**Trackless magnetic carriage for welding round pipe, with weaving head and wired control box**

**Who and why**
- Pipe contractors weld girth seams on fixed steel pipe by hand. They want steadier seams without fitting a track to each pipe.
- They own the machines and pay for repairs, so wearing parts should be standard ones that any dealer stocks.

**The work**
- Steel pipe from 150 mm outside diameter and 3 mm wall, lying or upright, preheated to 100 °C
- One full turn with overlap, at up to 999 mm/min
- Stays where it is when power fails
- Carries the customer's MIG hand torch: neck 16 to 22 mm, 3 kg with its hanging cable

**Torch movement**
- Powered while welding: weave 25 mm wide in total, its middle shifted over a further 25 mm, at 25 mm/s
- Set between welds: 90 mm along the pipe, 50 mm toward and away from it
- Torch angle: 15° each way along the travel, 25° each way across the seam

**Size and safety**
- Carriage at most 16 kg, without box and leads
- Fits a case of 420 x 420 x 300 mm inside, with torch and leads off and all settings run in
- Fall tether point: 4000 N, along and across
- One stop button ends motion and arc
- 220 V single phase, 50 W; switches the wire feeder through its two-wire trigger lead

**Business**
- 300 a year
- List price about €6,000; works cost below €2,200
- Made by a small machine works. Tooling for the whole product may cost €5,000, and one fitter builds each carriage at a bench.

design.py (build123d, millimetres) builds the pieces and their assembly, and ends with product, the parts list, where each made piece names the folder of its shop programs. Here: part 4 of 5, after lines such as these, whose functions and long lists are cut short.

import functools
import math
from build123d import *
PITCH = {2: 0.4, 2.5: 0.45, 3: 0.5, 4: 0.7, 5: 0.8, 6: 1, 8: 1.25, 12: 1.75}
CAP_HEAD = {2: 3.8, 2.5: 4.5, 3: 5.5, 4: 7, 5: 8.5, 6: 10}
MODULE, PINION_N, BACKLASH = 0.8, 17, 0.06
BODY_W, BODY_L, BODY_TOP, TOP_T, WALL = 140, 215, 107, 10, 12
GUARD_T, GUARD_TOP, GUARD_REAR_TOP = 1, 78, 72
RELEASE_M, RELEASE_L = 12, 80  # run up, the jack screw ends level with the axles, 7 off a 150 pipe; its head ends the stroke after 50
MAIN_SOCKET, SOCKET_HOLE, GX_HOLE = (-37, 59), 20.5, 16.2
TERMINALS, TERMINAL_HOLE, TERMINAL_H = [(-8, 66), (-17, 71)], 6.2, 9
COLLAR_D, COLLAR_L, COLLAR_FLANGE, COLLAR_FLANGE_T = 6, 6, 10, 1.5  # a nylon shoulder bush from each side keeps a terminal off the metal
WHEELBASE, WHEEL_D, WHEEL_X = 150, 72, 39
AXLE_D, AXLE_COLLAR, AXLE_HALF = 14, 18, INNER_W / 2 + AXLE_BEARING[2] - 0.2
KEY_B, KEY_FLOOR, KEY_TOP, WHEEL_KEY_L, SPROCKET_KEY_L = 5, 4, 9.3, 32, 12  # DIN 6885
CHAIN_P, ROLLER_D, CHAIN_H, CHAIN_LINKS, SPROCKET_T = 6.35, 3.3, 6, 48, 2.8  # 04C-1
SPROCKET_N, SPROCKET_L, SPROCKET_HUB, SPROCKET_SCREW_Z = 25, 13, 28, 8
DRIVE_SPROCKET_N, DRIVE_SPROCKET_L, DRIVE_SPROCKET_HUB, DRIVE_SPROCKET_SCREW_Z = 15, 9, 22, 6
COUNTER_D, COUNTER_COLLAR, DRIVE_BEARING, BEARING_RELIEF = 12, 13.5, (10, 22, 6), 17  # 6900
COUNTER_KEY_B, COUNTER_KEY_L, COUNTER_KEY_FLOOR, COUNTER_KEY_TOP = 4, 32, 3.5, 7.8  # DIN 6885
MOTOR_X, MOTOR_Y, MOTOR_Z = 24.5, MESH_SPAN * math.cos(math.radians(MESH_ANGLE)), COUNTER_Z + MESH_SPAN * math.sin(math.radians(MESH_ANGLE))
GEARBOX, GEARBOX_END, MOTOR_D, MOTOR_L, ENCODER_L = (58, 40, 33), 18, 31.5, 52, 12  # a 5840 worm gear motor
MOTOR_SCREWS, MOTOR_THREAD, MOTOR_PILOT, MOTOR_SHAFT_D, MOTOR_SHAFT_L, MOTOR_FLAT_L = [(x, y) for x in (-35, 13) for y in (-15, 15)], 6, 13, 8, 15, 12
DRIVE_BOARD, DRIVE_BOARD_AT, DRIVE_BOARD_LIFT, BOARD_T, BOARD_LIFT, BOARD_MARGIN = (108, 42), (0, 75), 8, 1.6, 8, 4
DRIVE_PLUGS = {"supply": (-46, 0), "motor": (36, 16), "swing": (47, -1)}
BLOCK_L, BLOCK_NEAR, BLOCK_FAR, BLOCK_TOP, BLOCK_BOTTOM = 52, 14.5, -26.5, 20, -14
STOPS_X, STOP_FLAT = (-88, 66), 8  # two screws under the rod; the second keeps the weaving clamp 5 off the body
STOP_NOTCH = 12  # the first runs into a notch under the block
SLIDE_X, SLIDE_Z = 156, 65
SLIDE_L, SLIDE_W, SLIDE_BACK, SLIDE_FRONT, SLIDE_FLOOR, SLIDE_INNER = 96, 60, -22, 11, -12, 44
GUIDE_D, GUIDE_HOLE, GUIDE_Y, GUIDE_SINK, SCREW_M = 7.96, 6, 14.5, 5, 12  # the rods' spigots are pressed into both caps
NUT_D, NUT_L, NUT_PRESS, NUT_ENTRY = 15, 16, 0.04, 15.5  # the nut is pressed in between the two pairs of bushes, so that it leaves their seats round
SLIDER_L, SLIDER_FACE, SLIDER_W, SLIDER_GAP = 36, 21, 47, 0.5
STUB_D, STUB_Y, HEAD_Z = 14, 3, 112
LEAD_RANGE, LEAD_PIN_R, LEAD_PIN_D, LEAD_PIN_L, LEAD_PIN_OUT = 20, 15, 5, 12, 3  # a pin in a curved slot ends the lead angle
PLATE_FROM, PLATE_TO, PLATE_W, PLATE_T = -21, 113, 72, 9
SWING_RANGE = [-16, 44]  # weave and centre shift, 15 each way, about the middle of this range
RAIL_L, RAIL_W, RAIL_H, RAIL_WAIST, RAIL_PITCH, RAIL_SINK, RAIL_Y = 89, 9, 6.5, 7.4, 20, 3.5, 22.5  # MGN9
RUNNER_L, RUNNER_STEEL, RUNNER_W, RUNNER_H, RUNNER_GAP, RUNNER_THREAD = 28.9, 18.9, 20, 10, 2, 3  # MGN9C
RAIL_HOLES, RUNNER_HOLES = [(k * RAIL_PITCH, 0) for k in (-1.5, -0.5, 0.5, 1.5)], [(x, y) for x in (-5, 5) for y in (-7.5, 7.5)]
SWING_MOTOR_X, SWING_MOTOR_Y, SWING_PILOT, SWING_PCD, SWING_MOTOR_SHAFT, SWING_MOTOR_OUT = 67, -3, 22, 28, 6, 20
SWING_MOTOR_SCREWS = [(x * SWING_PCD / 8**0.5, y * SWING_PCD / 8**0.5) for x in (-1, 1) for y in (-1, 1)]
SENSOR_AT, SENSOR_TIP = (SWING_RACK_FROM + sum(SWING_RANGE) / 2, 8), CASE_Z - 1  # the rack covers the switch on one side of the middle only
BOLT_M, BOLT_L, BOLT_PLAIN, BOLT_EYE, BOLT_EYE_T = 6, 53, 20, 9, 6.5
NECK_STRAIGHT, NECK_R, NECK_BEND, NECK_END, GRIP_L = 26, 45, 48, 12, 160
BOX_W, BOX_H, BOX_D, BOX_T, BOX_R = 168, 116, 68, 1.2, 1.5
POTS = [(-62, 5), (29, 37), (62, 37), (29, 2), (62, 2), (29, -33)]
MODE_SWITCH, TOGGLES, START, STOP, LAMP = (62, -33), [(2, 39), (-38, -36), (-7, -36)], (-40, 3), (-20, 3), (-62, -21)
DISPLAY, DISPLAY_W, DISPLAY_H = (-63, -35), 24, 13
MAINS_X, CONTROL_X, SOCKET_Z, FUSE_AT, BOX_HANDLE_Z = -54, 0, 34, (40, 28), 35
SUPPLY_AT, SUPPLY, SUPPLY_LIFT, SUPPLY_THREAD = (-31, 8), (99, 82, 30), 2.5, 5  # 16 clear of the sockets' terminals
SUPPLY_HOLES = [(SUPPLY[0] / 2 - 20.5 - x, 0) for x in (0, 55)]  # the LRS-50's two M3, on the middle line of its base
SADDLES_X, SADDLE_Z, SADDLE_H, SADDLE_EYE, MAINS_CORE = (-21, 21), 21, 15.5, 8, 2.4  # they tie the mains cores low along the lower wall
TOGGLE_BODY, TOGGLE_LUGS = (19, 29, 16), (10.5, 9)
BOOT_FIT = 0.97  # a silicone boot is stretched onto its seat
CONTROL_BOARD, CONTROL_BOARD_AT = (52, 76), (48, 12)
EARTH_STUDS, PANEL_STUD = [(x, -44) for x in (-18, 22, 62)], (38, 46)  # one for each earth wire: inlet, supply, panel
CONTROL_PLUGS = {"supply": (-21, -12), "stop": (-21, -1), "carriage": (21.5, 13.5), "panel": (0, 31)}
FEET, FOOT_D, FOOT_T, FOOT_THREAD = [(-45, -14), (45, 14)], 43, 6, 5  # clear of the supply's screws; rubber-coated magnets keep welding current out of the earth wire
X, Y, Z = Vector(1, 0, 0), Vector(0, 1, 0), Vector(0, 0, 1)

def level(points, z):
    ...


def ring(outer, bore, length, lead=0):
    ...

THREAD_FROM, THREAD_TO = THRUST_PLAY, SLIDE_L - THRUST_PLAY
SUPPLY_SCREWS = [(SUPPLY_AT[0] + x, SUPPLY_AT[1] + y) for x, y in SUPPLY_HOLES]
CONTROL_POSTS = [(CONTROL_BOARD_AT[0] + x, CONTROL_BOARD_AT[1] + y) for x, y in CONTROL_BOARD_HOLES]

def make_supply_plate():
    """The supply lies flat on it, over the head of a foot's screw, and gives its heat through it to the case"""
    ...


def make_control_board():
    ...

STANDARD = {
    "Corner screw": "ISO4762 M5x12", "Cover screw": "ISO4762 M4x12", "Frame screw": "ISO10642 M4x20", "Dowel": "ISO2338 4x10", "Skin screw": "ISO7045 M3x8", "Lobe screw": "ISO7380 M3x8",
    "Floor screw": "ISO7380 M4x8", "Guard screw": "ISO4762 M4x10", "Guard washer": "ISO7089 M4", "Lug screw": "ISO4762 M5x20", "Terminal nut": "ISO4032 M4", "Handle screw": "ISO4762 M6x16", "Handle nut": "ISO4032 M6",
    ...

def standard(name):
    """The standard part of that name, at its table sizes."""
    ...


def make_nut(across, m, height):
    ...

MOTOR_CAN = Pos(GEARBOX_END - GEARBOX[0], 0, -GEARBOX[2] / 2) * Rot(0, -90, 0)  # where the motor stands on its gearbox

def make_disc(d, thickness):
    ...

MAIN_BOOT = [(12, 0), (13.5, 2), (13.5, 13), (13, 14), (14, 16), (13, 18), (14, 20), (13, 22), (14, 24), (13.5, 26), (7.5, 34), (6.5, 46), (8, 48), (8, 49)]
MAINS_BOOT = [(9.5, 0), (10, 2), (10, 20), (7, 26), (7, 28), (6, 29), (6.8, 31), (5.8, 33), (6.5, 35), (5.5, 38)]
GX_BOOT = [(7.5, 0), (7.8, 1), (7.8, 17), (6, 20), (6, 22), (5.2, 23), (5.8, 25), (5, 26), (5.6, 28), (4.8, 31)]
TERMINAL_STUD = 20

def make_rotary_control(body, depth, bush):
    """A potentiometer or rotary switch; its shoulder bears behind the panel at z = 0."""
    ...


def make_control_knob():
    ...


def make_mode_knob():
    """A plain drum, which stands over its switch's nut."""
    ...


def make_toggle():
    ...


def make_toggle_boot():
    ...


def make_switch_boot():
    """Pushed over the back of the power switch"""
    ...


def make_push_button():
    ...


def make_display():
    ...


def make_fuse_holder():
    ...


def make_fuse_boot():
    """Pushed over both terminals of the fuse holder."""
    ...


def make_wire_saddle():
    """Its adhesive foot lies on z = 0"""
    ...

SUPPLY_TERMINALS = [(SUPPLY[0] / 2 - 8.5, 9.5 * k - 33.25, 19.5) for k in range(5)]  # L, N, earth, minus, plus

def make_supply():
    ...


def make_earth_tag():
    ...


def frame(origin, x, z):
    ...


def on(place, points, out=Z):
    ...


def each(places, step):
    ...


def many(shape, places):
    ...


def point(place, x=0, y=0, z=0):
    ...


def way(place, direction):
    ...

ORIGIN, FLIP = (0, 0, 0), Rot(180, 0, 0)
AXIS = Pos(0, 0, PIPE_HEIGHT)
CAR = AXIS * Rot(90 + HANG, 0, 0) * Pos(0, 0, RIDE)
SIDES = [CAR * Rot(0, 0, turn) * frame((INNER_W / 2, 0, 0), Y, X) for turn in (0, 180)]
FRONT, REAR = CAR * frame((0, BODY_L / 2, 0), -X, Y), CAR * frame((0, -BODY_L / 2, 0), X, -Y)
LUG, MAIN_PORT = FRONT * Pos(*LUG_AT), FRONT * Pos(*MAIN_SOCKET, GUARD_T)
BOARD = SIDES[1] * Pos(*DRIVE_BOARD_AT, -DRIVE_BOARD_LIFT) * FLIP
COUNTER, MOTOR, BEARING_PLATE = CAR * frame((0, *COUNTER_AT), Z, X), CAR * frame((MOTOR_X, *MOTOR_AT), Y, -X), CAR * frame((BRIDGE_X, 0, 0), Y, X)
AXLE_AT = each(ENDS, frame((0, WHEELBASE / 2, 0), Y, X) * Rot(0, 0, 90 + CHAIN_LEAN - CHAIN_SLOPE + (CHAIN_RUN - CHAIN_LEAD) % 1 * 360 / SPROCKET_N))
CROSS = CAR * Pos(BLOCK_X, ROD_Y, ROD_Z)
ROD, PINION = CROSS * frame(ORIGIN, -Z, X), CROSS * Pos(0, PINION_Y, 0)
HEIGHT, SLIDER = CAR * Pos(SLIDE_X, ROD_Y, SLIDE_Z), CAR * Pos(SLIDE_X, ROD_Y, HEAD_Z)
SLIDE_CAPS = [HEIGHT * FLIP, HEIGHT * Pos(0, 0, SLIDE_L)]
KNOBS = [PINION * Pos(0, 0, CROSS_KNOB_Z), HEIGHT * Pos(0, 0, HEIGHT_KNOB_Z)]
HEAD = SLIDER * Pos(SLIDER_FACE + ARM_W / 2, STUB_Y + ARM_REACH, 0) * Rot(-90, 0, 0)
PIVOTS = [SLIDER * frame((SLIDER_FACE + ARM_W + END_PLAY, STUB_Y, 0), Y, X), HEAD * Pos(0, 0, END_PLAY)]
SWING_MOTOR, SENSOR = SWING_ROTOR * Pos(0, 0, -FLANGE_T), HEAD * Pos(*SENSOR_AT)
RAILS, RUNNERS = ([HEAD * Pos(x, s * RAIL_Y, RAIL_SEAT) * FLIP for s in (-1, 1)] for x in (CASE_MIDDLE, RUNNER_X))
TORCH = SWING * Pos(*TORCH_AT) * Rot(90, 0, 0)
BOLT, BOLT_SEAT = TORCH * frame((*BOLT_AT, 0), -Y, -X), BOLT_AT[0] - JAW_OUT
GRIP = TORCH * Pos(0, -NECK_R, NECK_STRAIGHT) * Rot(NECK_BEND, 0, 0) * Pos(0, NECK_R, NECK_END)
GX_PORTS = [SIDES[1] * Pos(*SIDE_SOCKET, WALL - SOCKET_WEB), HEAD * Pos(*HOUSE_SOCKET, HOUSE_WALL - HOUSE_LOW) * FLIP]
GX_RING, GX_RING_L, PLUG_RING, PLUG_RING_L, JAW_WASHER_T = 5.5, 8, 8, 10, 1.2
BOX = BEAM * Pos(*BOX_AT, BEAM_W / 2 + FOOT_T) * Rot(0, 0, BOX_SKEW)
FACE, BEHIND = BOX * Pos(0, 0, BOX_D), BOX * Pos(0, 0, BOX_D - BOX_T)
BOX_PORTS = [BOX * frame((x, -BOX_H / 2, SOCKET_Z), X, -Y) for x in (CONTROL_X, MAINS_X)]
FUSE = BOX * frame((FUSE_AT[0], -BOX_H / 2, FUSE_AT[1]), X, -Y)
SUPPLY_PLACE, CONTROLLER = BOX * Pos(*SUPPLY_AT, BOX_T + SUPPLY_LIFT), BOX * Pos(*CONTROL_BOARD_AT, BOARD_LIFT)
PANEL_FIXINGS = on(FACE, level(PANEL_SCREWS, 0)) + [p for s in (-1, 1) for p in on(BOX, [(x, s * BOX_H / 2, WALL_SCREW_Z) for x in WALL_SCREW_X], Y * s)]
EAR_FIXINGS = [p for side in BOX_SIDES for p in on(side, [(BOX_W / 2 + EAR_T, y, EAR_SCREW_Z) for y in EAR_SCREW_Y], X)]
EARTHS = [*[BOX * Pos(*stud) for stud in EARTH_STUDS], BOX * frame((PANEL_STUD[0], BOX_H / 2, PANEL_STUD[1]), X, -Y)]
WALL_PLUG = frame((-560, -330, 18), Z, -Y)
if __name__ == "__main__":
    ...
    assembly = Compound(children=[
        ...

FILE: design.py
        *many(make_earth_tag(), each(EARTHS, Pos(0, 0, BOX_T + 0.5))),  # Earth tag
        SUPPLY_PLACE * make_supply(),  # Power supply-1
        BOX * Pos(*SUPPLY_AT, BOX_T) * make_supply_plate(),  # Supply plate-1
        *many(standard("Supply screw"), on(BOX, level(SUPPLY_SCREWS, 0), -Z)),  # Supply screw
        *many(standard("Control standoff"), on(BOX, level(CONTROL_POSTS, 0))),  # Control standoff
        CONTROLLER * make_control_board(),  # Control board-1
        *many(make_rotary_control(16, 9, 7), on(BEHIND, level(POTS, 0))),  # Potentiometer
        *many(make_nut(10, 7, 2), on(FACE, level(POTS, 0))),  # Potentiometer nut
        *many(make_control_knob(), on(FACE, level(POTS, 1))),  # Control knob
        *many(make_disc(10, 0.6), on(FACE, level(POTS, 17.4))),  # Control knob cap
        BEHIND * Pos(*MODE_SWITCH) * make_rotary_control(24, 14, 10),  # Mode switch-1
        FACE * Pos(*MODE_SWITCH) * make_nut(13, 10, 2),  # Mode switch nut-1
        FACE * Pos(*MODE_SWITCH, 2.5) * make_mode_knob(),  # Mode knob-1
        *many(make_toggle(), on(BEHIND, level(TOGGLES[::2], 0))),  # Toggle switch
        BEHIND * Pos(*TOGGLES[1]) * make_toggle(),  # Power switch-1
        *many(make_toggle_boot(), on(FACE, level(TOGGLES, 0))),  # Toggle boot
        FACE * Pos(*START) * make_push_button(),  # Start button-1
        FACE * Pos(*STOP) * make_push_button(),  # Stop button-1
        FACE * Pos(*START, 7) * make_disc(10, 8),  # Start plunger-1
        FACE * Pos(*STOP, 7) * make_disc(10, 8),  # Stop plunger-1
        FUSE * make_fuse_holder(),  # Fuse holder-1
        FUSE * make_fuse_boot(),  # Fuse boot-1
        BEHIND * Pos(*TOGGLES[1]) * make_switch_boot(),  # Switch boot-1
        BOX_PORTS[1] * Pos(0, 0, -15) * ring(12, 10 * BOOT_FIT, 9),  # Inlet boot-1
        *many(make_wire_saddle(), [BOX * frame((x, BOX_T - BOX_H / 2, SADDLE_Z), X, Y) for x in SADDLES_X]),  # Wire saddle
        *many(make_nut(14, 12, 2), [*on(BEHIND, level([START, STOP], 0), -Z), FUSE * Pos(0, 0, -BOX_T) * FLIP]),  # Panel nut
        BEHIND * Pos(*LAMP, -1) * standard("Lamp"),  # Lamp-1
        BEHIND * Pos(*DISPLAY) * make_display(),  # Speed display-1
    ])

    def n(name, first=1, last=None):
        return [f"{name}-{k}" for k in range(first, (last or first) + 1)]

    def some(name, *numbers):
        return [f"{name}-{k}" for k in numbers]

    def thread(male, d, z0, z1, pitch=None, at=(0, 0)):
        return {"male": male, "d": d, "pitch": pitch or PITCH[d], "from": [*at, z0], "to": [*at, z1]}

    def made(name, material, finish, **more):
        return {name: {"folder": name.lower().replace(" ", "_"), "material": material, "finish": finish, **more}}

    def bought(names, unit, finish, material, grams=None, **more):
        return {name: {"bought": unit, "finish": finish, "material": material, **({"grams": grams} if grams else {}), **more} for name in names.split(", ")}

    ALUMINIUM, SHEET_ALUMINIUM, STAINLESS, STAINLESS_BAR, MILD, C45, BRASS, PHENOLIC = (
        "aluminium 6061-T6", "aluminium 5052-H32", "stainless steel 304", "stainless steel 303", "mild steel S235", "steel C45", "brass C360", "phenolic laminate")
    BLACK, SILVER, ORANGE, PLASTIC, RUBBER = "#0b0b0c paint", "aluminium", "#c9772b paint", "#18181a plastic", "black rubber"
    GEARMOTOR = "worm gear motor 24 V 30 rpm, 1.8 N m, 58 x 40, shaft 8 mm, with two-channel encoder"
    STEPPER, GUIDE = "NEMA 14 stepper motor 1 A with planetary gearbox 27:1, 3 N m", f"profile rail and carriage miniature 9, standard, {RAIL_L} long, 1.86 kN"
    TORCH_UNIT, RIG = "MIG hand torch 350 A", "test pipe 230 x 8 on its stand"
    START_UNIT, STOP_UNIT = "push button 12 mm, blue, normally open, 3 A", "push button 12 mm, red, normally closed, 3 A"
    POT_KNOB, TERMINAL_UNIT = "fluted control knob 20 mm for a 6 mm D shaft", "brass 4 mm panel terminal with M4 stud, 10 A"
    CONTROL_PLUG, MAINS_CONNECTOR, SWING_PLUG = "WS20 cable plug, 7 pins, 10 A", "WS20 cable socket, 3 poles, 250 V 10 A", "GX16 cable plug, 7 pins, 5 A"

    pieces = {name: {"bought": size} for name, size in STANDARD.items()}
    for name in ("Corner screw", "Cover screw", "Jack screw", "Axle screw", "Block screw", "Bracket screw", "Jaw screw", "Link screw", "Pinch screw", "Pivot screw", "Housing screw"):
        pieces[name]["finish"] = "stainless steel"
    for name in ("Handle screw", "Guard screw", "Slide screw", "Post screw", "Tilt screw"):
        pieces[name]["finish"] = "blackened steel"
    for name in ("Floor nut", "Earth stud"):  # the hardened kind, which clinches in stainless sheet
        pieces[name].update(material="stainless steel 420", finish="stainless steel")

    for entry in [
        *[made(name, ALUMINIUM, BLACK) for name in ("Top plate", "Side plate", "Front plate", "Rear plate")],
        *[made(name, SHEET_ALUMINIUM, BLACK) for name in ("Torch side skin", "Socket side skin")],
        *[made(name, STAINLESS, "#4a4e50 paint") for name in ("Front guard", "Rear guard")],
        *[made(name, STAINLESS, "stainless steel") for name in ("Floor", "Chain guard", "Finger guard", "Guard bow", "Clamp spring")],
        *[made(name, ALUMINIUM, SILVER) for name in ("Release block", "Motor bracket", "Bearing plate", "Motor flange", "Slide bracket", "Cross block", "Knob stem", "Slide body", "Slide cap", "Slider", "Head arm", "Tilt clamp", "Swing post", "Swing clamp")],
        *[made(name, STAINLESS_BAR, "stainless steel") for name in ("Axle", "Pivot cap", "Clamp sleeve")],
        *[made(name, BRASS, "brass") for name in ("Magnet sleeve", "Axle cap")],
        *[made(name, C45, "steel") for name in ("Countershaft", "Travel gear", "Travel pinion", "Rod key", "Cross pinion", "Swing rack", "Swing pinion")],
        made("Tether lug", "aluminium 7075-T6", SILVER), made("Supply plate", SHEET_ALUMINIUM, SILVER),
        made("Gear case", ALUMINIUM, ORANGE), made("Insulating cup", PHENOLIC, "#c9772b plastic"), made("Swing bolt", STAINLESS_BAR, "stainless steel", threads=[thread(True, BOLT_M, BOLT_PLAIN, BOLT_L)]),
        *[made(name, ALUMINIUM, "#c9803f paint") for name in ("Fixed jaw", "Hinged jaw")],
        made("Control case", "steel DC01", BLACK), made("Bow bracket", MILD, BLACK),
        *[made(name, "FR4", "green plastic") for name in ("Drive board", "Control board")],
        made("Pole disc", MILD, "nickel"), made("Cross rod", C45, "chrome"), made("Guide rod", "hardened shaft steel", "steel"), made("Motor housing", ALUMINIUM, "#2b2c31 paint"),
        made("Swing plate", ALUMINIUM, ORANGE, threads=[thread(False, 5, 0, PLATE_T, 0.5, SENSOR_AT)]), made("Torch link", MILD, "#6a6a68 paint"), made("Control panel", STAINLESS, "aluminium"),
        made("Lead screw", C45, "steel", threads=[thread(True, SCREW_M, THREAD_FROM, THREAD_TO)]), made("Lead nut", BRASS, "brass", threads=[thread(False, SCREW_M, 0, NUT_L)]),
        bought("Rig stand", RIG, "#e0b400 paint", "steel"), bought("Rig spindle", RIG, "#3c3b3a paint", "steel"), bought("Pipe", RIG, "#84502f paint", "steel"),
        bought("Torch neck", TORCH_UNIT, RUBBER, "copper", 200, prop=True), bought("Torch nozzle", TORCH_UNIT, "copper", "copper", 60, prop=True), bought("Torch grip", TORCH_UNIT, "#c42a35 plastic", "PA6", 250, prop=True),
        bought("Handle", "bridge handle 112 mm, M6", PLASTIC, "PA6-GF30", 45),
        bought("Release screw", f"cap screw M{RELEASE_M} x {RELEASE_L}, threaded to its head, with nylon patch", "blackened steel", "steel", threads=[thread(True, RELEASE_M, -RELEASE_L, 0)]),
        bought("Ring magnet", "ring magnet 66 x 34 x 12, neodymium N38SH", "nickel", "steel", 226),
        bought("Wheel key", f"parallel key DIN6885 A 5 x 5 x {WHEEL_KEY_L}", "steel", "steel"), bought("Sprocket key", f"parallel key DIN6885 A 5 x 5 x {SPROCKET_KEY_L}", "steel", "steel"),
        bought("Countershaft key", f"parallel key DIN6885 A 4 x 4 x {COUNTER_KEY_L}", "steel", "steel"),
        *[bought(name, f"sprocket 04C-1, {teeth} teeth, bore {bore}, keyway {key}", "blackened steel", "steel", threads=[{"male": False, "d": 4, "pitch": PITCH[4], "from": [0, hub / 2, z], "to": [0, bore / 2, z]}])
          for name, teeth, bore, key, hub, z in (("Sprocket", SPROCKET_N, AXLE_D, KEY_B, SPROCKET_HUB, SPROCKET_SCREW_Z), ("Drive sprocket", DRIVE_SPROCKET_N, COUNTER_D, COUNTER_KEY_B, DRIVE_SPROCKET_HUB, DRIVE_SPROCKET_SCREW_Z))],
        bought("Front chain, Rear chain", f"roller chain 04C-1, simplex, {CHAIN_LINKS} pitches", "steel", "steel", 42),
        {name: {"bought": "BEARING 6001"} for name in ("Axle bearing outer", "Axle bearing inner")}, {name: {"bought": "BEARING 6900"} for name in ("Drive bearing outer", "Drive bearing inner")},
        bought("Travel gearbox", GEARMOTOR, "zinc alloy", "zinc alloy", 230, threads=[thread(False, 4, 0, -MOTOR_THREAD, at=p) for p in MOTOR_SCREWS]),
        bought("Travel motor", GEARMOTOR, "nickel", "steel", 170), bought("Travel shaft", GEARMOTOR, "steel", "steel", 19),
        bought("Rail", GUIDE, "ground steel", "bearing steel", 34), bought("Runner", GUIDE, "ground steel", "bearing steel", 16, threads=[thread(False, 3, RUNNER_H, RUNNER_H - RUNNER_THREAD, at=p) for p in RUNNER_HOLES]),
        bought("Swing motor", STEPPER, "blackened steel", "steel", 400, threads=[thread(False, 3, 0, -8, at=p) for p in SWING_MOTOR_SCREWS]), bought("Swing motor shaft", STEPPER, "steel", "steel", 7),
        bought("Centre switch", "inductive proximity switch M5 x 0.5, flush, 1.5 mm, 5 to 24 V, NPN", "stainless steel", "stainless steel", 3, threads=[thread(True, 5, -22, 0, 0.5)]),
        bought("Disc spring", "disc spring DIN 2093 A, 8 x 4.2 x 0.4, 210 N", "blackened steel", "spring steel", flexible=True), bought("Thrust ring", "shim ring 8 x 14 x 1, steel, DIN 988", "steel", "steel"),
        bought("Tail bush", "wrapped composite bush 6 x 8 x 6", "bronze", "steel"), bought("Bush", "wrapped composite bush 8 x 10 x 10", "bronze", "steel"), bought("Cap bush", "flanged composite bush 8 x 10 x 5.5, flange 15", "bronze", "steel"),
        bought("Cross knob", "five-lobe knob 48, bore 8", PLASTIC, "PA6-GF30"), bought("Height knob", "five-lobe knob 42, bore 8", PLASTIC, "PA6-GF30"), bought("Knob cap", "knob cap 16, blue", "#1f7ae0 plastic", "PA6"),
        bought("Clamping lever", "adjustable clamping lever M6 x 20, 60 long", "#2a2a2d paint", "zinc", 45, threads=[thread(True, 6, -20, 0)]),
        *[bought(name, f"large washer ISO 7093 M{m}", "stainless steel", "stainless steel") for name, m in (("Jaw washer", 5), ("Bolt washer", BOLT_M))],
        bought("Clamp knob", "fluted knob 36, tapped M6 through", PLASTIC, "bakelite", threads=[thread(False, BOLT_M, 0, 14)]),
        bought("Drive standoff", f"brass board pillar M3, {DRIVE_BOARD_LIFT} high, tapped through", "brass", "brass", threads=[thread(False, 3, 0, DRIVE_BOARD_LIFT)]),
        bought("Trigger terminal", TERMINAL_UNIT, "brass", "brass", threads=[thread(True, 4, -TERMINAL_STUD, 0)]), bought("Terminal cap", "blanking cap for a 4 mm terminal", PLASTIC, "PA6"),
        bought("Terminal bush", f"insulating shoulder bush for M4, nylon, {COLLAR_D} x {COLLAR_L}, flange {COLLAR_FLANGE}", PLASTIC, "PA6"),
        bought("Carriage socket", "WS20 panel socket, long thread, 7 pins, 10 A", "chrome", "zinc", 35, threads=[thread(True, 20, -WALL - 5, 0, 1), thread(True, 18, 8, 16, 1)]),
        bought("Control socket", "WS20 panel socket, 7 pins, 10 A", "chrome", "zinc", 28, threads=[thread(True, 20, -6, 0, 1), thread(True, 18, 8, 16, 1)]),
        bought("Mains socket", "WS20 mains inlet, 3 poles, 250 V 10 A", "chrome", "zinc", 26, threads=[thread(True, 20, -6, 0, 1), thread(True, 18, 8, 16, 1)]),
        bought("Socket nut", "panel nut M20 x 1", "nickel", "brass", threads=[thread(False, 20, 0, 3, 1)]), bought("Dust cap", "dust cap for WS20 with strap", RUBBER, "rubber"),
        bought("Control plug ring", CONTROL_PLUG, "chrome", "zinc", threads=[thread(False, 18, 0, 8, 1)]), bought("Control plug", CONTROL_PLUG, RUBBER, "PVC", 35),
        bought("Mains connector ring", MAINS_CONNECTOR, "chrome", "zinc", threads=[thread(False, 18, 0, 8, 1)]), bought("Mains connector", MAINS_CONNECTOR, RUBBER, "PVC", 20),
        bought("Swing socket", "GX16 panel socket, rear mounted, 7 pins, 5 A", "chrome", "zinc", 9, threads=[thread(True, 16, 0, 11.5, 1)]), bought("Swing socket nut", "panel nut M16 x 1", "nickel", "brass", threads=[thread(False, 16, 0, 3, 1)]),
        bought("Swing plug ring", SWING_PLUG, "chrome", "zinc", threads=[thread(False, 16, 0, 6, 1)]), bought("Swing plug", SWING_PLUG, RUBBER, "PVC", 12),
        bought("Mains plug", "earthed mains plug 250 V 10 A", PLASTIC, "PVC", 40),
        bought("Pot magnet", "pot magnet 43 x 6, M4, rubber-coated, 100 N", PLASTIC, "steel", 30, threads=[thread(False, 4, 0, -FOOT_THREAD)]), bought("Earth tag", "ring terminal M4, 1.5 mm2", "tin", "copper"),
        bought("Power supply", "enclosed power supply LRS-50-24, 230 V to 24 V 2.2 A 50 W", "aluminium", "aluminium", 230, threads=[thread(False, 3, 0, SUPPLY_THREAD, at=p) for p in SUPPLY_HOLES]),
        *[bought(name, f"insulating boot for {part}, silicone, 1 thick, 4 kV", RUBBER, "silicone") for name, part in (("Fuse boot", "a 12 mm holder"), ("Switch boot", "a 19 x 29 toggle"), ("Inlet boot", "a 10 mm insert"))],
        bought("Wire saddle", f"self-adhesive wire saddle, nylon, eye {SADDLE_EYE} x {SADDLE_EYE}", "#e8e4d8 plastic", "PA6"),
        bought("Potentiometer", "rotary potentiometer 16 mm, 10k linear, D shaft, M7", "zinc steel", "steel", 8, threads=[thread(True, 7, 0, 7, 0.75)]),
        bought("Potentiometer nut", "panel nut M7 x 0.75", "nickel", "brass", threads=[thread(False, 7, 0, 2, 0.75)]),
        bought("Control knob", POT_KNOB, PLASTIC, "ABS"), bought("Control knob cap", POT_KNOB, "aluminium", "aluminium"),
        bought("Mode switch", "rotary switch, 1 pole, 5 ways, M10", PLASTIC, "PA6", 15, threads=[thread(True, 10, 0, 7, 0.75)]),
        bought("Mode switch nut", "panel nut M10 x 0.75", "nickel", "brass", threads=[thread(False, 10, 0, 2, 0.75)]), bought("Mode knob", "plain control knob 16 mm for a 6 mm D shaft", PLASTIC, "ABS"),
        bought("Toggle switch", "toggle switch, on-off-on, 24 V, M12", PLASTIC, "bakelite", 22, threads=[thread(True, 12, 0, 7, 0.75)]),
        bought("Toothed washer", "toothed lock washer DIN 6797 M4", "zinc steel", "spring steel"),
        bought("Power switch", "toggle switch, 2 poles, 250 V 15 A, M12", PLASTIC, "bakelite", 22, threads=[thread(True, 12, 0, 7, 0.75)]),
        bought("Toggle boot", "toggle boot with M12 nut", PLASTIC, "rubber", threads=[thread(False, 12, 0, 6.5, 0.75)]),
        bought("Start button", START_UNIT, "#2440b8 plastic", "PA6", 5, threads=[thread(True, 12, -10, 0, 0.75)]), bought("Start plunger", START_UNIT, PLASTIC, "PA6"),
        bought("Stop button", STOP_UNIT, "#e0202c plastic", "PA6", 5, threads=[thread(True, 12, -10, 0, 0.75)]), bought("Stop plunger", STOP_UNIT, PLASTIC, "PA6"),
        bought("Fuse holder", "panel fuse holder 5 x 20 with fuse T2A 250 V", PLASTIC, "bakelite", 6, threads=[thread(True, 12, -10, 0, 0.75)]),
        bought("Panel nut", "panel nut M12 x 0.75", "nickel", "brass", threads=[thread(False, 12, 0, 2, 0.75)]),
        bought("Speed display", "three-digit LED panel meter 0.36 inch, 24 V supply, span set to read 999 at 4.5 V", "#5a1418 plastic", "ABS", 6),
    ]:
        pieces.update(entry)

    # ------------------------------------------------------------ order of assembly
    def put(copies, place=None, direction=Z, travel=40):
        copies = [copies] if isinstance(copies, str) else copies
        return {"put": copies, **({"from": way(place, direction), "travel": travel} if place else {})}

    def slid(copies, place, *moves):
        return {**put(copies), "path": [way(place, move) for move in moves]}

    def group(name, *steps):
        return {"group": name, "steps": list(steps)}

    def wheel(k, at, direction):
        """Built on its axle: the sleeve centres on the inner disc and guides the magnet, and the outer disc goes down on jack screws."""
        inner, outer = (2 * k, 2 * k - 1) if k % 2 else (2 * k - 1, 2 * k)
        return [put(copy, at, direction, 60) for copy in (f"Pole disc-{inner}", f"Magnet sleeve-{k}", f"Ring magnet-{k}", f"Pole disc-{outer}")]

    def axle(k):
        at = AXLE_AT[k - 1]
        return group(f"axle {k}", put(n("Axle", k)), put(n("Wheel key", 2 * k - 1, 2 * k) + n("Sprocket key", k), at, X, 15), put(n("Sprocket", k), at, Z, 70), put(n("Sprocket screw", k), at, Y, 20),
                     *wheel(2 * k - 1, at, Z), *wheel(2 * k, at, -Z))

    def bearing(name, k, place, direction):
        return put(n(f"{name} outer", k) + n(f"{name} inner", k), place, direction, 30)

    def side(k):
        at = SIDES[k - 1]
        return [put(n("Side plate", k)), *[bearing("Axle bearing", j, at, -Z) for j in (2 * k - 1, 2 * k)], put(n("Dowel", 2 * k - 1, 2 * k), at, -Z, 15)]

    def slide_cap(k):
        return group(f"slide cap {k}", put(n("Slide cap", k)), put(n("Cap bush", k), SLIDE_CAPS[k - 1], -Z, 15))

    def rail(k):
        """The runner is pushed aside for the two screws under it."""
        return [put(n("Rail", k) + n("Runner", k), HEAD, -Z), put(n("Rail screw", 4 * k - 3, 4 * k - 2), HEAD, -Z),
                {**put(n("Rail screw", 4 * k - 1, 4 * k), HEAD, -Z), "aside": {f"Runner-{k}": way(HEAD, -X * 30)}}]

    def knob(name, k):
        at = KNOBS[k - 1]
        return [put(name, at), put(n("Knob pin", k), at, X, 45), put(n("Knob cap", k), at, Z, 10)]

    def bow(k):
        return group(f"bow {k}", put(n("Bow bracket", k)), put(n("Guard bow", k), BOX), put(n("Bow screw", 2 * k - 1, 2 * k), BOX, -Z, 25))

    gear_case = group("gear case", put("Gear case-1"), *rail(1), *rail(2), put("Swing rack-1", HEAD, -Z), put(n("Rack screw", 1, 2), HEAD, -Z), put("Finger guard-1", HEAD, -Z), put(n("Finger guard screw", 1, 2), HEAD, -Z))
    # The gear case is run out by six teeth, so that the pinion comes up past the finger guard
    RUN_OUT = {copy: way(HEAD, X * 6 * math.pi * MODULE) for step in gear_case["steps"] for copy in step["put"] if copy not in n("Runner", 1, 2)}

    order = [
        axle(1), axle(2),
        group("right side", *side(1)),
        group("drive board", put("Drive board-1"), put(n("Drive standoff", 1, 4), BOARD, -Z), put(n("Board screw", 1, 4), BOARD)),
        group("left side", *side(2), put("@drive board", BOARD), put(n("Standoff screw", 1, 4), BOARD, -Z), put("Swing socket-1", SIDES[1], -Z), put("Swing socket nut-1", SIDES[1])),
        group("front", put("Front plate-1"), put("Tether lug-1", FRONT), put(n("Lug screw", 1, 4), FRONT, -Z)),
        group("floor", put("Floor-1"), put(n("Floor nut", 1, 2), CAR)),
        group("countershaft", put("Countershaft-1"), put("Countershaft key-1", CAR), *[put(copy, CAR, -X, 50) for copy in ("Drive sprocket-1", "Drive sprocket-2", "Travel gear-1")],
              put("Sprocket screw-3", CAR, Y), put(["Sprocket screw-4", "Gear screw-1"], CAR, -Y)),
        group("bearing plate", put("Bearing plate-1"), bearing("Drive bearing", 2, CAR, X), bearing("Drive bearing", 3, CAR, X)),
        group("travel drive", put("Motor bracket-1"), bearing("Drive bearing", 1, CAR, -X), put(n("Dowel", 7, 8), CAR, -X), put(["Travel gearbox-1", "Travel motor-1", "Travel shaft-1"], CAR, X, 60), put(n("Motor screw", 1, 4), CAR, -X, 60),
              put("Travel pinion-1", CAR, -X, 60), put("Hub screw-1", CAR, Y), put("@countershaft", CAR, -X, 60), put("@bearing plate", CAR, -X), put(n("Bridge screw", 1, 2), CAR, -X)),
        group("top", put("Top plate-1"), put(n("Dowel", 5, 6), CAR, -Z)),
        group("release jack", put("Release block-1"), put("Release screw-1", CAR, Z, 100)),
        group("block", put("Cross block-1"), put("Tail bush-1", CAR, -Z), put(n("Disc spring", 1, 2), CAR, -Y), put(n("Friction screw", 1, 2), CAR, -Y, 60), put(n("Dowel", 11, 12), CAR, Y)),
        group("stem", put("Knob stem-1"), put("Bush-1", CAR, -Z), put("Bush-2", CAR)),
        group("rod", put("Cross rod-1"), put("Rod key-1", CAR), put(n("Key screw", 1, 3), CAR), put("Stop screw-2", CAR, -Z)),
        slide_cap(1), slide_cap(2),
        group("slider", put("Slider-1"), put(n("Bush", 3, 4) + n("Lead nut"), CAR, -Z), put(n("Bush", 5, 6), CAR), put("Lead pin-1", CAR, X), put("Lead screw-1", CAR, Z, 90)),
        group("height slide", put("Slide body-1"), put("@rod", CAR, -X), put("Rod screw-1", CAR, X, 60), put("@slide cap 1", CAR, -Z), put(n("Slide screw", 1, 4), CAR, -Z), put(n("Guide rod", 1, 2) + n("Thrust ring"), CAR, Z, 120),
              put("@slider", CAR, Z, 130), put("Thrust ring-2", CAR), put("@slide cap 2", CAR), put(n("Slide screw", 5, 8), CAR), *knob("Height knob-1", 2)),
        group("swing motor", put("Motor flange-1"), put(["Swing motor-1", "Swing motor shaft-1"], HEAD, -Z), put(n("Gearbox screw", 1, 4), HEAD), put("Swing pinion-1", HEAD), put("Pinion screw-1", HEAD, X)),
        group("housing", put("Motor housing-1"), put("Swing socket-2", HEAD, Z, 70), put("Swing socket nut-2", HEAD, -Z, 60)),
        group("post", put("Swing post-1"), put("Insulating cup-1", HEAD)),
        gear_case,
        group("oscillator", put("Swing plate-1"), put("Stop pin-1", HEAD), put(n("Dowel", 13, 14), HEAD, -Z), put("@gear case", HEAD), put(n("Runner screw", 1, 8), HEAD, -Z), put("Centre switch-1", HEAD, -Z), put("Sensor nut-1", HEAD, -Z),
              {**put("@swing motor", HEAD, -Z), "aside": RUN_OUT}, put(n("Flange screw", 1, 4), HEAD, -Z, 90), put("@housing", HEAD, -Z, 90), put(n("Housing screw", 1, 2), HEAD, -Y), put(n("Housing screw", 3, 4), HEAD, Y),
              put("@post", HEAD), put(n("Post screw", 1, 4), HEAD)),
        group("torch clamp", put("Fixed jaw-1"), put("Swing bolt-1", TORCH, -X), put("Jaw pin-2", TORCH), put(["Torch neck-1", "Torch nozzle-1", "Torch grip-1"], TORCH, -X, 80), put("Hinged jaw-1", TORCH, -X, 70),
              put("Jaw pin-1", TORCH, -Z, 85), put("Bolt washer-1", BOLT), put("Clamp sleeve-1", BOLT), put("Clamp spring-1", BOLT), put("Clamp knob-1", BOLT)),
        group("torch arm", put("Swing clamp-1"), put("Pinch screw-1", HEAD, X), put("Torch link-1", HEAD, -X), put(n("Washer", 3, 4), HEAD, -X), put(n("Link screw", 1, 2), HEAD, -X),
              put("@torch clamp", HEAD, -X), put(n("Jaw washer", 1, 2), HEAD, X, 60), put(n("Jaw screw", 1, 2), HEAD, X, 70)),
        group("carriage", put("@left side"), put("@front", CAR, X, 150), put("Rear plate-1", CAR, X, 150), put(n("Frame screw", 5, 8), CAR, -X), put("@floor", CAR, -Z, 90), put(n("Floor screw", 1, 4), CAR, -Z, 90),
              put("@axle 1", CAR, X, 150), put("@axle 2", CAR, X, 150), put("@right side", CAR, X), put(n("Frame screw", 1, 4), CAR, X),
              put("Front guard-1", FRONT, Z, 60), put("Guard washer-1", FRONT, Z, 60), put("Guard screw-1", FRONT, Z, 70),
              *[put(bush, FRONT, Z, 60) for bush in n("Terminal bush", 1, 2)], *[slid(bush, CAR, -Y * 10, Z * 60) for bush in n("Terminal bush", 3, 4)],
              put(n("Carriage socket") + n("Trigger terminal", 1, 2), FRONT, Z, 80), slid(n("Socket nut") + n("Terminal nut", 1, 2), CAR, -Y * 10, Z * 60), put(n("Terminal cap", 1, 2), FRONT, Z, 60), put("Dust cap-1", FRONT, Z, 60),
              put("Rear guard-1", REAR), put(n("Guard washer", 2, 3) + n("Dowel", 9, 10), REAR), put(n("Guard screw", 2, 3), REAR),
              put("@travel drive", CAR, Z, 80), put(n("Washer", 1, 2), CAR, X), put(n("Mount screw", 1, 2), CAR, X),
              # with the top open and the drive at the foot of its slots, each chain is laid over its sprockets and closed under its axle
              {"put": n("Front chain"), "in_place": "threaded"}, {"put": n("Rear chain"), "in_place": "threaded"}, put("Chain guard-1", CAR, -Z, 90), put(n("Chain guard screw", 1, 2), CAR, -Z, 60),
              put("@top", CAR), put(n("Corner screw", 1, 4) + n("Cover screw", 1, 6) + n("Jack screw", 1, 3), CAR),
              put(n("Torch side skin") + n("Axle cap", 1, 2), CAR, X), put(n("Skin screw", 1, 3) + n("Lobe screw", 1, 2) + n("Axle screw", 1, 2), CAR, X),
              put("Socket side skin-1", CAR, -X), put(n("Axle cap", 3, 4), CAR, -X), put(n("Skin screw", 4, 6) + n("Lobe screw", 3, 4) + n("Axle screw", 3, 4), CAR, -X),
              put("@release jack", CAR, -X), put(n("Bracket screw", 4, 5), CAR, -X),
              put("Slide bracket-1", CAR, -Y), put(n("Bracket screw", 1, 3), CAR, -Y), put("@block", CAR, -Y), put(n("Block screw", 1, 3), CAR, Y, 240),
              put("@height slide", CAR, X, 140), put("Stop screw-1", CAR, -Z, 170), put("Cross pinion-1", CAR, Z, 60), put("@stem", CAR, Z, 90), *knob("Cross knob-1", 1),
              put("Head arm-1", CAR, X), put("Pivot cap-1", CAR, X), put("Pivot screw-1", CAR, X), put("Clamping lever-1", CAR, Z, 100),
              put("Tilt clamp-1", HEAD, Z, 250), put("Pivot cap-2", HEAD, Z, 250), put("Pivot screw-2", HEAD, Z, 260), put("Tilt screw-1", CAR, Z, 120),
              put("@oscillator", HEAD, Z, 330), put(n("Plate screw", 1, 2), HEAD, Z, 260), put("@torch arm", HEAD, Z, 330),
              put(n("Handle", 1, 2), CAR, Z, 120), put(n("Handle screw", 1, 4), CAR, Z, 130),
              put(["Swing plug ring-1", "Swing plug-1"], CAR, -X), put(["Swing plug ring-2", "Swing plug-2"], HEAD, -Z, 90)),
        bow(1), bow(2),
        group("panel", put("Control panel-1"), put(n("Potentiometer", 1, 6) + n("Mode switch") + n("Lamp") + n("Speed display") + n("Toggle switch", 1, 2) + n("Power switch"), BOX, -Z, 100),
              put(["Control socket-1", "Mains socket-1", "Fuse holder-1"], BOX, -Y, 50), slid(n("Socket nut", 2, 3), BOX, Y * 8.2, -Z * 60), slid("Panel nut-3", BOX, Y * 31, -Z * 60),
              put("Switch boot-1", BOX, -Z, 70), slid("Inlet boot-1", BOX, Y * 4, -Z * 60), slid("Fuse boot-1", BOX, Y * 18, -Z * 60), slid(n("Wire saddle", 1, 2), BOX, Y * 2, -Z * 60),
              put("Earth stud-4", BOX, Y, 50), *[slid(copy, BOX, -Y * 10, -Z * 60) for copy in ("Toothed washer-4", "Earth tag-4", "Box nut-4")],
              put("Dust cap-2", BOX, -Y), put("Handle-3", BOX, Y), put(n("Handle screw", 5, 6), BOX, Y, 60), slid(n("Handle nut", 1, 2), BOX, -Y * 8, -Z * 60),
              put(n("Potentiometer nut", 1, 6) + n("Mode switch nut") + n("Toggle boot", 1, 3), BOX), *[put(n("Control knob", k) + n("Control knob cap", k), BOX) for k in range(1, 7)], put("Mode knob-1", BOX),
              put(["Start button-1", "Start plunger-1"], BOX, Z, 60), put(["Stop button-1", "Stop plunger-1"], BOX, Z, 60), put(n("Panel nut", 1, 2), BOX, -Z, 80)),
        group("control box", put("Control case-1"),
              *[{"put": n("Clinch nut", k), "path": [way(at, -Z) * 2, way(BOX, X) * math.copysign(15, (BOX.position - at.position).X), way(BOX, Z) * 80]} for k, at in enumerate(PANEL_FIXINGS + EAR_FIXINGS, 1)],
              put(n("Control standoff", 1, 4) + n("Earth stud", 1, 3), BOX, -Z), put(n("Pot magnet", 1, 2), BOX, -Z), put(n("Toothed washer", 1, 3), BOX, Z, 80),
              put(n("Earth tag", 1, 3), BOX, Z, 80), put(n("Box nut", 1, 3) + n("Foot screw", 1, 2), BOX, Z, 80), *[slid(copy, BOX, Z * 3, X * 4, Z * 16, X * 16, Z * 70) for copy in ("Supply plate-1", "Power supply-1")], put(n("Supply screw", 1, 2), BOX, -Z),
              slid("Control board-1", BOX, Z * 35, -X * 15, Z * 50), put(n("Board screw", 5, 8), BOX, Z, 80),
              put("@panel", BOX, Z, 90), put(n("Panel screw", 1, 4), BOX), put(n("Panel screw", 5, 6), BOX, -Y), put(n("Panel screw", 7, 8), BOX, Y, 60),
              put("@bow 1", BOX, X), put("@bow 2", BOX, -X), put(n("Panel screw", 9, 10), BOX, X), put(n("Panel screw", 11, 12), BOX, -X)),
        put(["Rig stand-1", "Rig spindle-1", "Pipe-1"]), put("@carriage", CAR, Z, 250), put("@control box", BOX, Z, 250),
        put(["Control plug ring-1", "Control plug-1"], MAIN_PORT, Z, 120), put(["Control plug ring-2", "Control plug-2"], BOX_PORTS[0], Z, 200),
        put(["Mains connector ring-1", "Mains connector-1"], BOX_PORTS[1], Z, 200), put("Mains plug-1", AXIS, -Y, 100),
    ]

    def within(*names):
        """The copies that these groups hold."""
        steps = [step for name in names for g in order if g.get("group") == name for step in g["steps"]]
        return [copy for step in steps for item in step["put"] for copy in (within(item[1:]) if item[0] == "@" else [item])]

    # ------------------------------------------------------------ what moves
    # The hinged jaw, its swing bolt and knob, the link's slots and the swing clamp are set by hand and screwed tight; they ride rigidly on the torch arm
    bodies = {
        "front axle": within("axle 1") + some("Axle bearing inner", 1, 3) + some("Axle cap", 1, 3) + some("Axle screw", 1, 3),
        "rear axle": within("axle 2") + some("Axle bearing inner", 2, 4) + some("Axle cap", 2, 4) + some("Axle screw", 2, 4),
        "countershaft": within("countershaft") + n("Drive bearing inner", 1, 2),
        "drive shaft": ["Travel shaft-1", "Travel pinion-1", "Hub screw-1", "Drive bearing inner-3"],
        "cross knob": ["Cross pinion-1", "Cross knob-1", "Knob pin-1", "Knob cap-1"],
        "height knob": ["Lead screw-1", "Height knob-1", "Knob pin-2", "Knob cap-2"],
        "swing rotor": ["Swing motor shaft-1", "Swing pinion-1", "Pinion screw-1"],
        "torch arm": [*RUN_OUT, *within("post", "torch arm"), *n("Post screw", 1, 4)],
        "head arm": ["Head arm-1", "Clamping lever-1", "Pivot cap-2", "Pivot screw-2"],
    }
    for body, copies in (("head", within("oscillator") + ["Tilt clamp-1", "Tilt screw-1", "Swing plug ring-2", "Swing plug-2"] + n("Plate screw", 1, 2)),
                         ("slider", within("slider") + ["Pivot cap-1", "Pivot screw-1"]), ("cross slide", within("height slide") + ["Stop screw-1"]),
                         ("carriage", within("carriage") + ["Control plug ring-1", "Control plug-1"])):
        bodies[body] = [copy for copy in copies if not any(copy in taken for taken in bodies.values())]
    bodies = {"rig": ["Rig stand-1", "Rig spindle-1", "Pipe-1"], **bodies}

    def joint(name, kind, parent, child, place, direction, limits=None, **more):
        return {"name": name, "type": kind, "on": parent, "moves": child, "at": place.position, "axis": way(place, direction), **({"range": limits} if limits else {}), **more}

    CROSS_RANGE = [BLOCK_L / 2 + CAP_HEAD[4] / 2 - STOPS_X[1], STOP_NOTCH - BLOCK_L / 2 - CAP_HEAD[4] / 2 - STOPS_X[0]]
    HEIGHT_RANGE = [SLIDE_Z + SLIDER_L / 2 - HEAD_Z, SLIDE_Z + SLIDE_L - SLIDER_L / 2 - HEAD_Z]
    RACK_RATIO, SCREW_RATIO = math.pi * MODULE * PINION_N / 360, PITCH[SCREW_M] / 360
    OFF_PIPE = {"cross knob": 50 / RACK_RATIO}  # the nozzle stands beyond the pipe's end

    # ------------------------------------------------------------ cables
    def lead(d, *stations, finish=RUBBER):
        """Each station is (body, place, points); a cable leaves each point toward the next."""
        run = [(body, point(place, *p)) for body, place, points in stations for p in points]
        return {"d": d, "finish": finish, "through": [[body, p, (run[min(k + 1, len(run) - 1)][1] - run[max(k - 1, 0)][1]).normalized()] for k, (body, p) in enumerate(run)]}

    def tail(body, place, length, straight=12):
        return body, place, [(0, 0, length), (0, 0, length + straight)]

    def arriving(station):
        return station[0], station[1], station[2][::-1]

    CONTROL_TAIL, MAINS_TAIL, GX_TAIL = PLUG_RING + PLUG_RING_L + MAIN_BOOT[-1][1], PLUG_RING + PLUG_RING_L + MAINS_BOOT[-1][1], GX_RING + GX_RING_L + GX_BOOT[-1][1]
    def wire(place, *points, d=1.6, colour="black"):
        return lead(d, ("rig", place, points), finish=f"{colour} plastic")

    def plug(plugs, name, body, board, rise=12):
        return body, board, [(*plugs[name], BOARD_T), (*plugs[name], BOARD_T + rise)]

    def behind(at, depth, count, step):
        """The row of lugs behind a control."""
        return [Vector(*at, BOX_D - depth) + step * (k - (count - 1) / 2) for k in range(count)]

    def between(start, end, *shares):
        """Points on the way from start to end, under the controls' bodies."""
        return level([tuple(start + (end - start) * share)[:2] for share in shares], HARNESS_Z)

    def to_panel(name, ends, detoured=0):
        """A core from each way of a plug of the control board, over the supply, to its lug; the first few go round the power switch."""
        cores = []
        for k, end in enumerate(ends):
            side = RIBBON_PITCH * (k - (len(ends) - 1) / 2)
            start = Vector(*CONTROL_BOARD_AT) + Vector(*CONTROL_PLUGS[name]) + X * side
            shares = (0.3, 0.85) if math.hypot(end.X - start.X, end.Y - start.Y) > 40 else ()
            via = [(x + side, y, HARNESS_Z) for x, y in DETOUR] if k < detoured else between(start, end, *shares)
            cores.append(lead(PANEL_CORE, plug(CONTROL_PLUGS, name, "rig", CONTROLLER * Pos(side, 0), 16), ("rig", BOX, [*via, end]), finish="grey plastic"))
        return cores

    def looped(ends, colour):
        """A common, from each lug to the next."""
        return [wire(BOX, start, *between(start, end, 0.25, 0.75), end, d=PANEL_CORE, colour=colour) for start, end in zip(ends, ends[1:])]

    HARNESS_Z, LUGS_Z, SOCKET_BACK = 43, BOX_D - BOX_T - 21, 9 - BOX_H / 2
    PANEL_CORE, RIBBON_PITCH, LUG_STEP, DETOUR = 1.2, 1.27, X * 2.54, [(30, 28), (-38, -4), (-57, -18)]
    DISPLAY_LUGS, LAMP_LUGS, MODE_LUGS = behind(DISPLAY, BOX_T + 10, 3, LUG_STEP), behind(LAMP, BOX_T + 5, 2, LUG_STEP), behind(MODE_SWITCH, BOX_T + 17, 5, LUG_STEP)
    START_LUGS, STOP_LUGS = (behind(at, 21, 2, LUG_STEP) for at in (START, STOP))
    POT_LOWS, POT_WIPERS, POT_HIGHS = zip(*[behind(at, BOX_T + 12, 3, 2 * LUG_STEP) for at in POTS])
    WELD_LUGS, DIRECTION_LUGS = (behind((x + TOGGLE_LUGS[0] / 2, y), BOX_T + 21, 3, Y * TOGGLE_LUGS[1]) for x, y in TOGGLES[::2])
    # The panel header's ways 1 to 20: 24 V, ground and speed for the display; lamp and 5 V; start; modes 1 and 2; wipers 6 to 1; modes 3 and 4; weld and test; left and right
    RIBBON = [*DISPLAY_LUGS, *LAMP_LUGS, START_LUGS[1], *MODE_LUGS[1:3], *POT_WIPERS[::-1], *MODE_LUGS[3:], *WELD_LUGS[::2], *DIRECTION_LUGS[::2]]
    LIVE, NEUTRAL, EARTH, MINUS, PLUS = [(SUPPLY_AT[0] + x, SUPPLY_AT[1] + y, BOX_T + SUPPLY_LIFT + z) for x, y, z in SUPPLY_TERMINALS]
    (INLET_TAG, SUPPLY_TAG, PANEL_TAG), (SWITCH_X, SWITCH_Y) = [(x - 17, y, BOX_T + 3) for x, y in EARTH_STUDS], TOGGLES[1]

    def mains(*points, colour):
        return wire(BOX, *points, d=MAINS_CORE, colour=colour)

    def tied(saddle, inward, up):
        """A core's place in the eye of a saddle."""
        return SADDLES_X[saddle], BOX_T - BOX_H / 2 + SADDLE_H + inward, SADDLE_Z + up

    def lug(pole, row):
        """From a lug of the power switch down through its boot."""
        return [(SWITCH_X + pole * TOGGLE_LUGS[0] / 2, SWITCH_Y - row * TOGGLE_LUGS[1], LUGS_Z - drop) for drop in (0, 4)]

    # Mains, 220 V 0.4 A: inlet, fuse in the live core, two-pole switch, supply. Its cores are double-insulated and tied, their terminals booted, and all keep 6 mm from the low-voltage side.
    # Earth: inlet to the case; case to supply, and on to its minus; case to panel; one wire on each stud.
    # 24 V 2.2 A from the supply to the control board; its two stop relays, in series, pass it on through the control lead to the drive board, for the motors only.
    # 24 V 0.3 A, fused and never switched, by the lead's seventh core to the drive board's converter.
    # 5 V 0.5 A from a converter on each board, for controllers, RS-485, potentiometers, encoder and centre switch.
    # Panel: a 20-way ribbon gives each signal its core; ground is looped on from the display to potentiometers, start button, toggles and mode switch, and 5 V from the lamp to the potentiometers.
    # Travel motor (0.6 A, limited to 1.2) and encoder: H-bridge and counter inputs of the drive board, by the motor lead.
    # Swing motor (set to 0.4 A a phase) and centre switch: stepper driver and an input of the drive board, by the swing lead.
    # Torch trigger: contacts of the trigger relay and both stop relays in series, two cores of the control lead, the two terminals on the front plate.
    # Stop button: its closed contact feeds the coils of both stop relays, so that it cuts the drives and the arc. The drive board sees the motors' rail fall, stops stepping and keeps its count.
    # Only the start button closes the stop relays, through a force-guided rest contact of each, so that a welded one blocks the next start.
    # Without power the worm holds the carriage, and the geared stepper's detent holds the weaving stage with 50 N; the centre switch tells on which side it stands.
    cables = [
        lead(8, tail("carriage", MAIN_PORT, CONTROL_TAIL, 5), ("carriage", AXIS, [(18, -228, 128), (-4, -230, 131), (-38, -232, 116), (-75, -232, 72)]),
             ("rig", AXIS, [(-122, -230, -4), (-178, -225, -113), (-211, -215, -213), (-247, -205, -301), (-279, -195, -368), (-310, -190, -470), (-300, -190, -540), (-265, -195, -520), (-255, -198, -438), (-250, -195, -380), (-241, -190, -306),
                            (-248, -185, -234), (-288, -175, -154), (-312, -165, -90)]), arriving(tail("rig", BOX_PORTS[0], CONTROL_TAIL))),
        lead(7, tail("rig", BOX_PORTS[1], MAINS_TAIL), ("rig", AXIS, [(-392, -165, -58), (-421, -190, -68), (-460, -215, -60), (-540, -250, -110), (-565, -270, -300), (-560, -270, -490)]), ("rig", WALL_PLUG, [(0, 0, -25), (0, 0, 0)])),
        lead(18, tail("torch arm", GRIP, GRIP_L, 25), ("rig", AXIS, [(182, -350, -311), (190, -350, -387), (200, -352, -480), (230, -400, -548), (280, -500, -551)]), finish="#55504c rubber"),
        lead(6, tail("carriage", GX_PORTS[0], GX_TAIL), ("carriage", CAR, [(-154, -68, 83), (-185, -67, 83), (-204, -85, 83), (-194, -109, 83), (-150, -133, 85), (-88, -140, 87), (-10, -145, 82), (58, -182, 62)]),
             ("head", CAR, [(121, -216, 62), (167, -218, 85), (198, -202, 101)]), arriving(tail("head", GX_PORTS[1], GX_TAIL))),

        # inside the carriage and the oscillator
        lead(3, ("carriage", MAIN_PORT, [(0, 0, -WALL - 8), (1, 1, -WALL - 18)]), ("carriage", CAR, [(20, 66, 70), (-4, 62, 73), (-20, 52, 75)]), arriving(plug(DRIVE_PLUGS, "supply", "carriage", BOARD))),
        *[lead(1.6, ("carriage", FRONT, [(MAIN_SOCKET[0] + 3, MAIN_SOCKET[1], -WALL - 7), (MAIN_SOCKET[0] + 7, MAIN_SOCKET[1] + 3, -WALL - 15), (x - 5, y - 1, -WALL - 17), (x, y, GUARD_T - TERMINAL_STUD - 2)]), finish="blue plastic") for x, y in TERMINALS],
        lead(4, plug(DRIVE_PLUGS, "motor", "carriage", BOARD), ("carriage", CAR, [(-24, -48, 62), (-12, -72, 66), (10, -88, 71), (30, -88, MOTOR_Z)]), ("carriage", MOTOR * MOTOR_CAN, [(0, 0, MOTOR_L + ENCODER_L)])),
        lead(3, plug(DRIVE_PLUGS, "swing", "carriage", BOARD), ("carriage", CAR, [(-26, -58, 78), (-28, -74, 82)]), ("carriage", GX_PORTS[0], [(0, 0, -22), (0, 0, -11)])),
        lead(2.4, ("head", GX_PORTS[1], [(0, 0, -11), (2, -3, -19)]), ("head", HEAD, [(42, 17, -20), (54, 19.6, -30), (62, 19.8, -45), (SWING_MOTOR_X, SWING_MOTOR_Y + 18.5, -60)])),
        *[lead(1, ("head", GX_PORTS[1], [(x, 1, -11), (x + 1, -0.5, -17)]), ("head", SENSOR, [(x, 0, SENSOR_TIP - 25)]), finish=f"{colour} plastic") for x, colour in ((-1.1, "brown"), (0, "black"), (1.1, "blue"))],
        # inside the control box
        mains((MAINS_X + 2, SOCKET_BACK, SOCKET_Z - 1.5), (-51.8, -43, 32.3), (-48, -38.5, 28), (-37, -38, 21), tied(0, 1.5, -1.5), (4, -40.5, 20), tied(1, 1.5, 1.5), (26.5, -35.5, 25.5), (31.5, -30.8, FUSE_AT[1]), (FUSE_AT[0] - 2, 28 - BOX_H / 2, FUSE_AT[1]), colour="brown"),
        mains((FUSE_AT[0] - 6, 22 - BOX_H / 2, FUSE_AT[1]), (30, -37.3, 27.5), tied(1, -1.7, 1.5), (2, -43, 21), tied(0, -1.5, 1.5), (-30, -44.5, 28), *lug(1, 1)[::-1], colour="brown"),
        mains((MAINS_X - 1, SOCKET_BACK, SOCKET_Z + 2), (-54.8, -42.5, 36), (-51, -37.5, 36), (-45, -36, 37.5), *lug(-1, 0)[::-1], colour="blue"),
        mains(*lug(1, 0), (-30, -38, 28), tied(0, 1.5, 1.5), (-4, -39.5, 23), (8, -37.5, 24), (11, -32, 27.5), (10.5, -27.5, 27.5), LIVE, colour="brown"),
        mains(*lug(-1, 1), (-42, -45, 29), (-34, -44, 21), tied(0, -1.5, -1.5), (-8, -41, 16.5), (2, -36.5, 18), (4.2, -34, 25), (4.5, -27, 30), (7.5, -19, 29), NEUTRAL, colour="blue"),
        wire(BOX, (MAINS_X - 1.5, SOCKET_BACK, SOCKET_Z - 2.5), (-56, -41, 30.5), (-55, -39, 19), (-47, -43, 6), INLET_TAG, colour="#7ab51d"),
        wire(BOX, SUPPLY_TAG, (-1, -42, 5), (0, -37, 9), (12, -36, 12), (20.3, -29, 17), (20.3, -15, 25), (15, -8, 28), EARTH, colour="#7ab51d"),
        wire(BOX, EARTH, (6.5, -4.5, 27), (6.5, 1.5, 27), MINUS, colour="#7ab51d"),
        lead(1.6, ("rig", BOX, [PANEL_TAG, (36, -39, 5), (24, -33, 7), (20.3, -20, 12), (20.3, 30, 15), (15, 50, 41)]), ("rig", EARTHS[-1], [(-24, 0, 5), (-17, 0, BOX_T + 3)]), finish="#7ab51d plastic"),
        *[lead(1.6, ("rig", BOX, [terminal, (terminal[0] + 2, terminal[1], 31), (21, terminal[1] / 2, 31)]), arriving(plug(CONTROL_PLUGS, "supply", "rig", CONTROLLER)), finish=f"{colour} plastic") for terminal, colour in ((MINUS, "black"), (PLUS, "red"))],
        lead(3, plug(CONTROL_PLUGS, "carriage", "rig", CONTROLLER), ("rig", BOX, [(72.5, 19, 34), (75, 2, 38), (75, -28, 40), (66, -45, HARNESS_Z), (46, -48, 45), (22, -46, HARNESS_Z), (9, -42, 39), (2, -43.5, 35.5), (CONTROL_X, SOCKET_BACK, SOCKET_Z)])),
        *to_panel("stop", STOP_LUGS), *to_panel("panel", RIBBON, detoured=len(DISPLAY_LUGS + LAMP_LUGS)),
        *looped([DISPLAY_LUGS[1], POT_LOWS[0], START_LUGS[0], WELD_LUGS[1], *[POT_LOWS[k] for k in (2, 1, 3, 4)], MODE_LUGS[0], POT_LOWS[5], DIRECTION_LUGS[1]], "black"),
        *looped([LAMP_LUGS[1], *[POT_HIGHS[k] for k in (0, 1, 2, 4, 3, 5)]], "red"),
    ]

    product = {
        "name": "Trackless magnetic pipe welding carriage",
        "yearly": 300,
        "pieces": pieces,
        "bodies": bodies,
        # Glue on the two motors' pinions is retaining compound; caps, knobs and dust cap straps are pushed on and come off by hand
        # Axle, sprocket, gear, pinion, motor, rail, stop and friction screws go in with thread lock, which is not listed
        "joins": [
            ["Lead pin-1", "Slider-1", "press"], *[[f"Terminal cap-{k}", f"Trigger terminal-{k}", "press"] for k in (1, 2)],
            ["Pipe-1", "Rig spindle-1", "weld"],  # the test pipe is tacked to the rig's beam
            *[[magnet, "Rig spindle-1", "magnet"] for magnet in n("Pot magnet", 1, 2)],
            *[[f"Dowel-{k}", host, "press"] for k, host in enumerate(["Side plate-1"] * 2 + ["Side plate-2"] * 2 + ["Top plate-1"] * 2 + ["Motor bracket-1"] * 2 + ["Rear plate-1"] * 2 + ["Cross block-1"] * 2 + ["Swing plate-1"] * 2, 1)],
            ["Axle bearing outer-1", "Side plate-1", "press"], ["Axle bearing outer-4", "Side plate-2", "press"],  # the other two float
            *[[f"Drive bearing outer-{k}", host, "press"] for k, host in enumerate(["Motor bracket-1", "Bearing plate-1", "Bearing plate-1"], 1)],
            *[[f"Pole disc-{k}", f"Ring magnet-{(k + 1) // 2}", "magnet"] for k in range(1, 9)], *[[nut, "Floor-1", "press"] for nut in n("Floor nut", 1, 2)],
            *[[guide, cap, "press"] for guide in n("Guide rod", 1, 2) for cap in n("Slide cap", 1, 2)], ["Stop pin-1", "Swing plate-1", "press"],
            ["Tail bush-1", "Cross block-1", "press"], ["Knob stem-1", "Cross block-1", "press"], ["Lead nut-1", "Slider-1", "press"],
            *[[f"Bush-{k}", "Knob stem-1" if k < 3 else "Slider-1", "press"] for k in range(1, 7)], *[[f"Cap bush-{k}", f"Slide cap-{k}", "press"] for k in (1, 2)],
            ["Knob pin-1", "Cross pinion-1", "press"], ["Knob pin-2", "Lead screw-1", "press"], ["Knob cap-1", "Cross knob-1", "press"], ["Knob cap-2", "Height knob-1", "press"],
            ["Travel pinion-1", "Travel shaft-1", "glue"], ["Swing pinion-1", "Swing motor shaft-1", "glue"], ["Insulating cup-1", "Swing post-1", "press"], ["Swing clamp-1", "Insulating cup-1", "clamp"], *[[pin, "Fixed jaw-1", "press"] for pin in n("Jaw pin", 1, 2)],
            *[[copy, "Control case-1", "press"] for copy in n("Clinch nut", 1, 12) + n("Control standoff", 1, 4) + n("Earth stud", 1, 3)],
            *[[f"Control knob-{k}", f"Potentiometer-{k}", "press"] for k in range(1, 7)], ["Mode knob-1", "Mode switch-1", "press"],
            ["Fuse boot-1", "Fuse holder-1", "press"], ["Switch boot-1", "Power switch-1", "press"], ["Inlet boot-1", "Mains socket-1", "press"], *[[saddle, "Control panel-1", "glue"] for saddle in n("Wire saddle", 1, 2)],
            ["Earth stud-4", "Control panel-1", "press"], ["Lamp-1", "Control panel-1", "glue"], ["Speed display-1", "Control panel-1", "glue"], ["Dust cap-1", "Carriage socket-1", "press"], ["Dust cap-2", "Control socket-1", "press"],
        ],
        "joints": [
            # Each wheel's magnet pulls about 500 N (350 on a 3 mm wall) against 170 N of weight and payload; driven onto a strip of aluminium, it lifts off by its handles.
            # It runs free on its four wheels, as far as its leads reach
            joint("travel", "hinge", "rig", "carriage", AXIS, X, [-200, 200]),
            joint("front axle", "hinge", "carriage", "front axle", CAR * Pos(0, WHEELBASE / 2, 0), X),
            joint("rear axle", "hinge", "carriage", "rear axle", CAR * Pos(0, -WHEELBASE / 2, 0), X),
            joint("countershaft", "hinge", "carriage", "countershaft", COUNTER, Z),
            joint("drive shaft", "hinge", "carriage", "drive shaft", MOTOR, -Z),
            joint("cross knob", "hinge", "carriage", "cross knob", PINION, -Z, [end / RACK_RATIO for end in CROSS_RANGE]),
            joint("cross", "slide", "carriage", "cross slide", CROSS, X, CROSS_RANGE, holds_by=["Cross block-1", "Cross rod-1"]),
            joint("height knob", "hinge", "cross slide", "height knob", HEIGHT, -Z, [end / SCREW_RATIO for end in HEIGHT_RANGE], after=OFF_PIPE),
            joint("height", "slide", "cross slide", "slider", SLIDER, Z, HEIGHT_RANGE),
            joint("lead angle", "hinge", "slider", "head arm", PIVOTS[0], Z, [-LEAD_RANGE, LEAD_RANGE], holds_by=["Head arm-1", "Slider-1"], after={**OFF_PIPE, "height knob": HEIGHT_RANGE[1] / SCREW_RATIO}),
            joint("tilt", "hinge", "head arm", "head", HEAD, Z, [-60, 60], holds_by=["Tilt clamp-1", "Head arm-1"], after=OFF_PIPE),
            joint("swing", "slide", "head", "torch arm", RUNNERS[0], X, SWING_RANGE),
            joint("swing rotor", "hinge", "head", "swing rotor", SWING_MOTOR, Z),
        ],
        "stops": [
            {"joint": "cross", "at": CROSS_RANGE[0], "between": ["Stop screw-2", "Cross block-1"]}, {"joint": "cross", "at": CROSS_RANGE[1], "between": ["Stop screw-1", "Cross block-1"]},
            {"joint": "height", "at": HEIGHT_RANGE[0], "between": ["Slider-1", "Slide cap-1"]}, {"joint": "height", "at": HEIGHT_RANGE[1], "between": ["Slider-1", "Slide cap-2"]},
            *[{"joint": "lead angle", "at": s * LEAD_RANGE, "between": ["Head arm-1", "Lead pin-1"]} for s in (-1, 1)],
            *[{"joint": "swing", "at": end, "between": ["Gear case-1", "Stop pin-1"]} for end in SWING_RANGE],
        ],
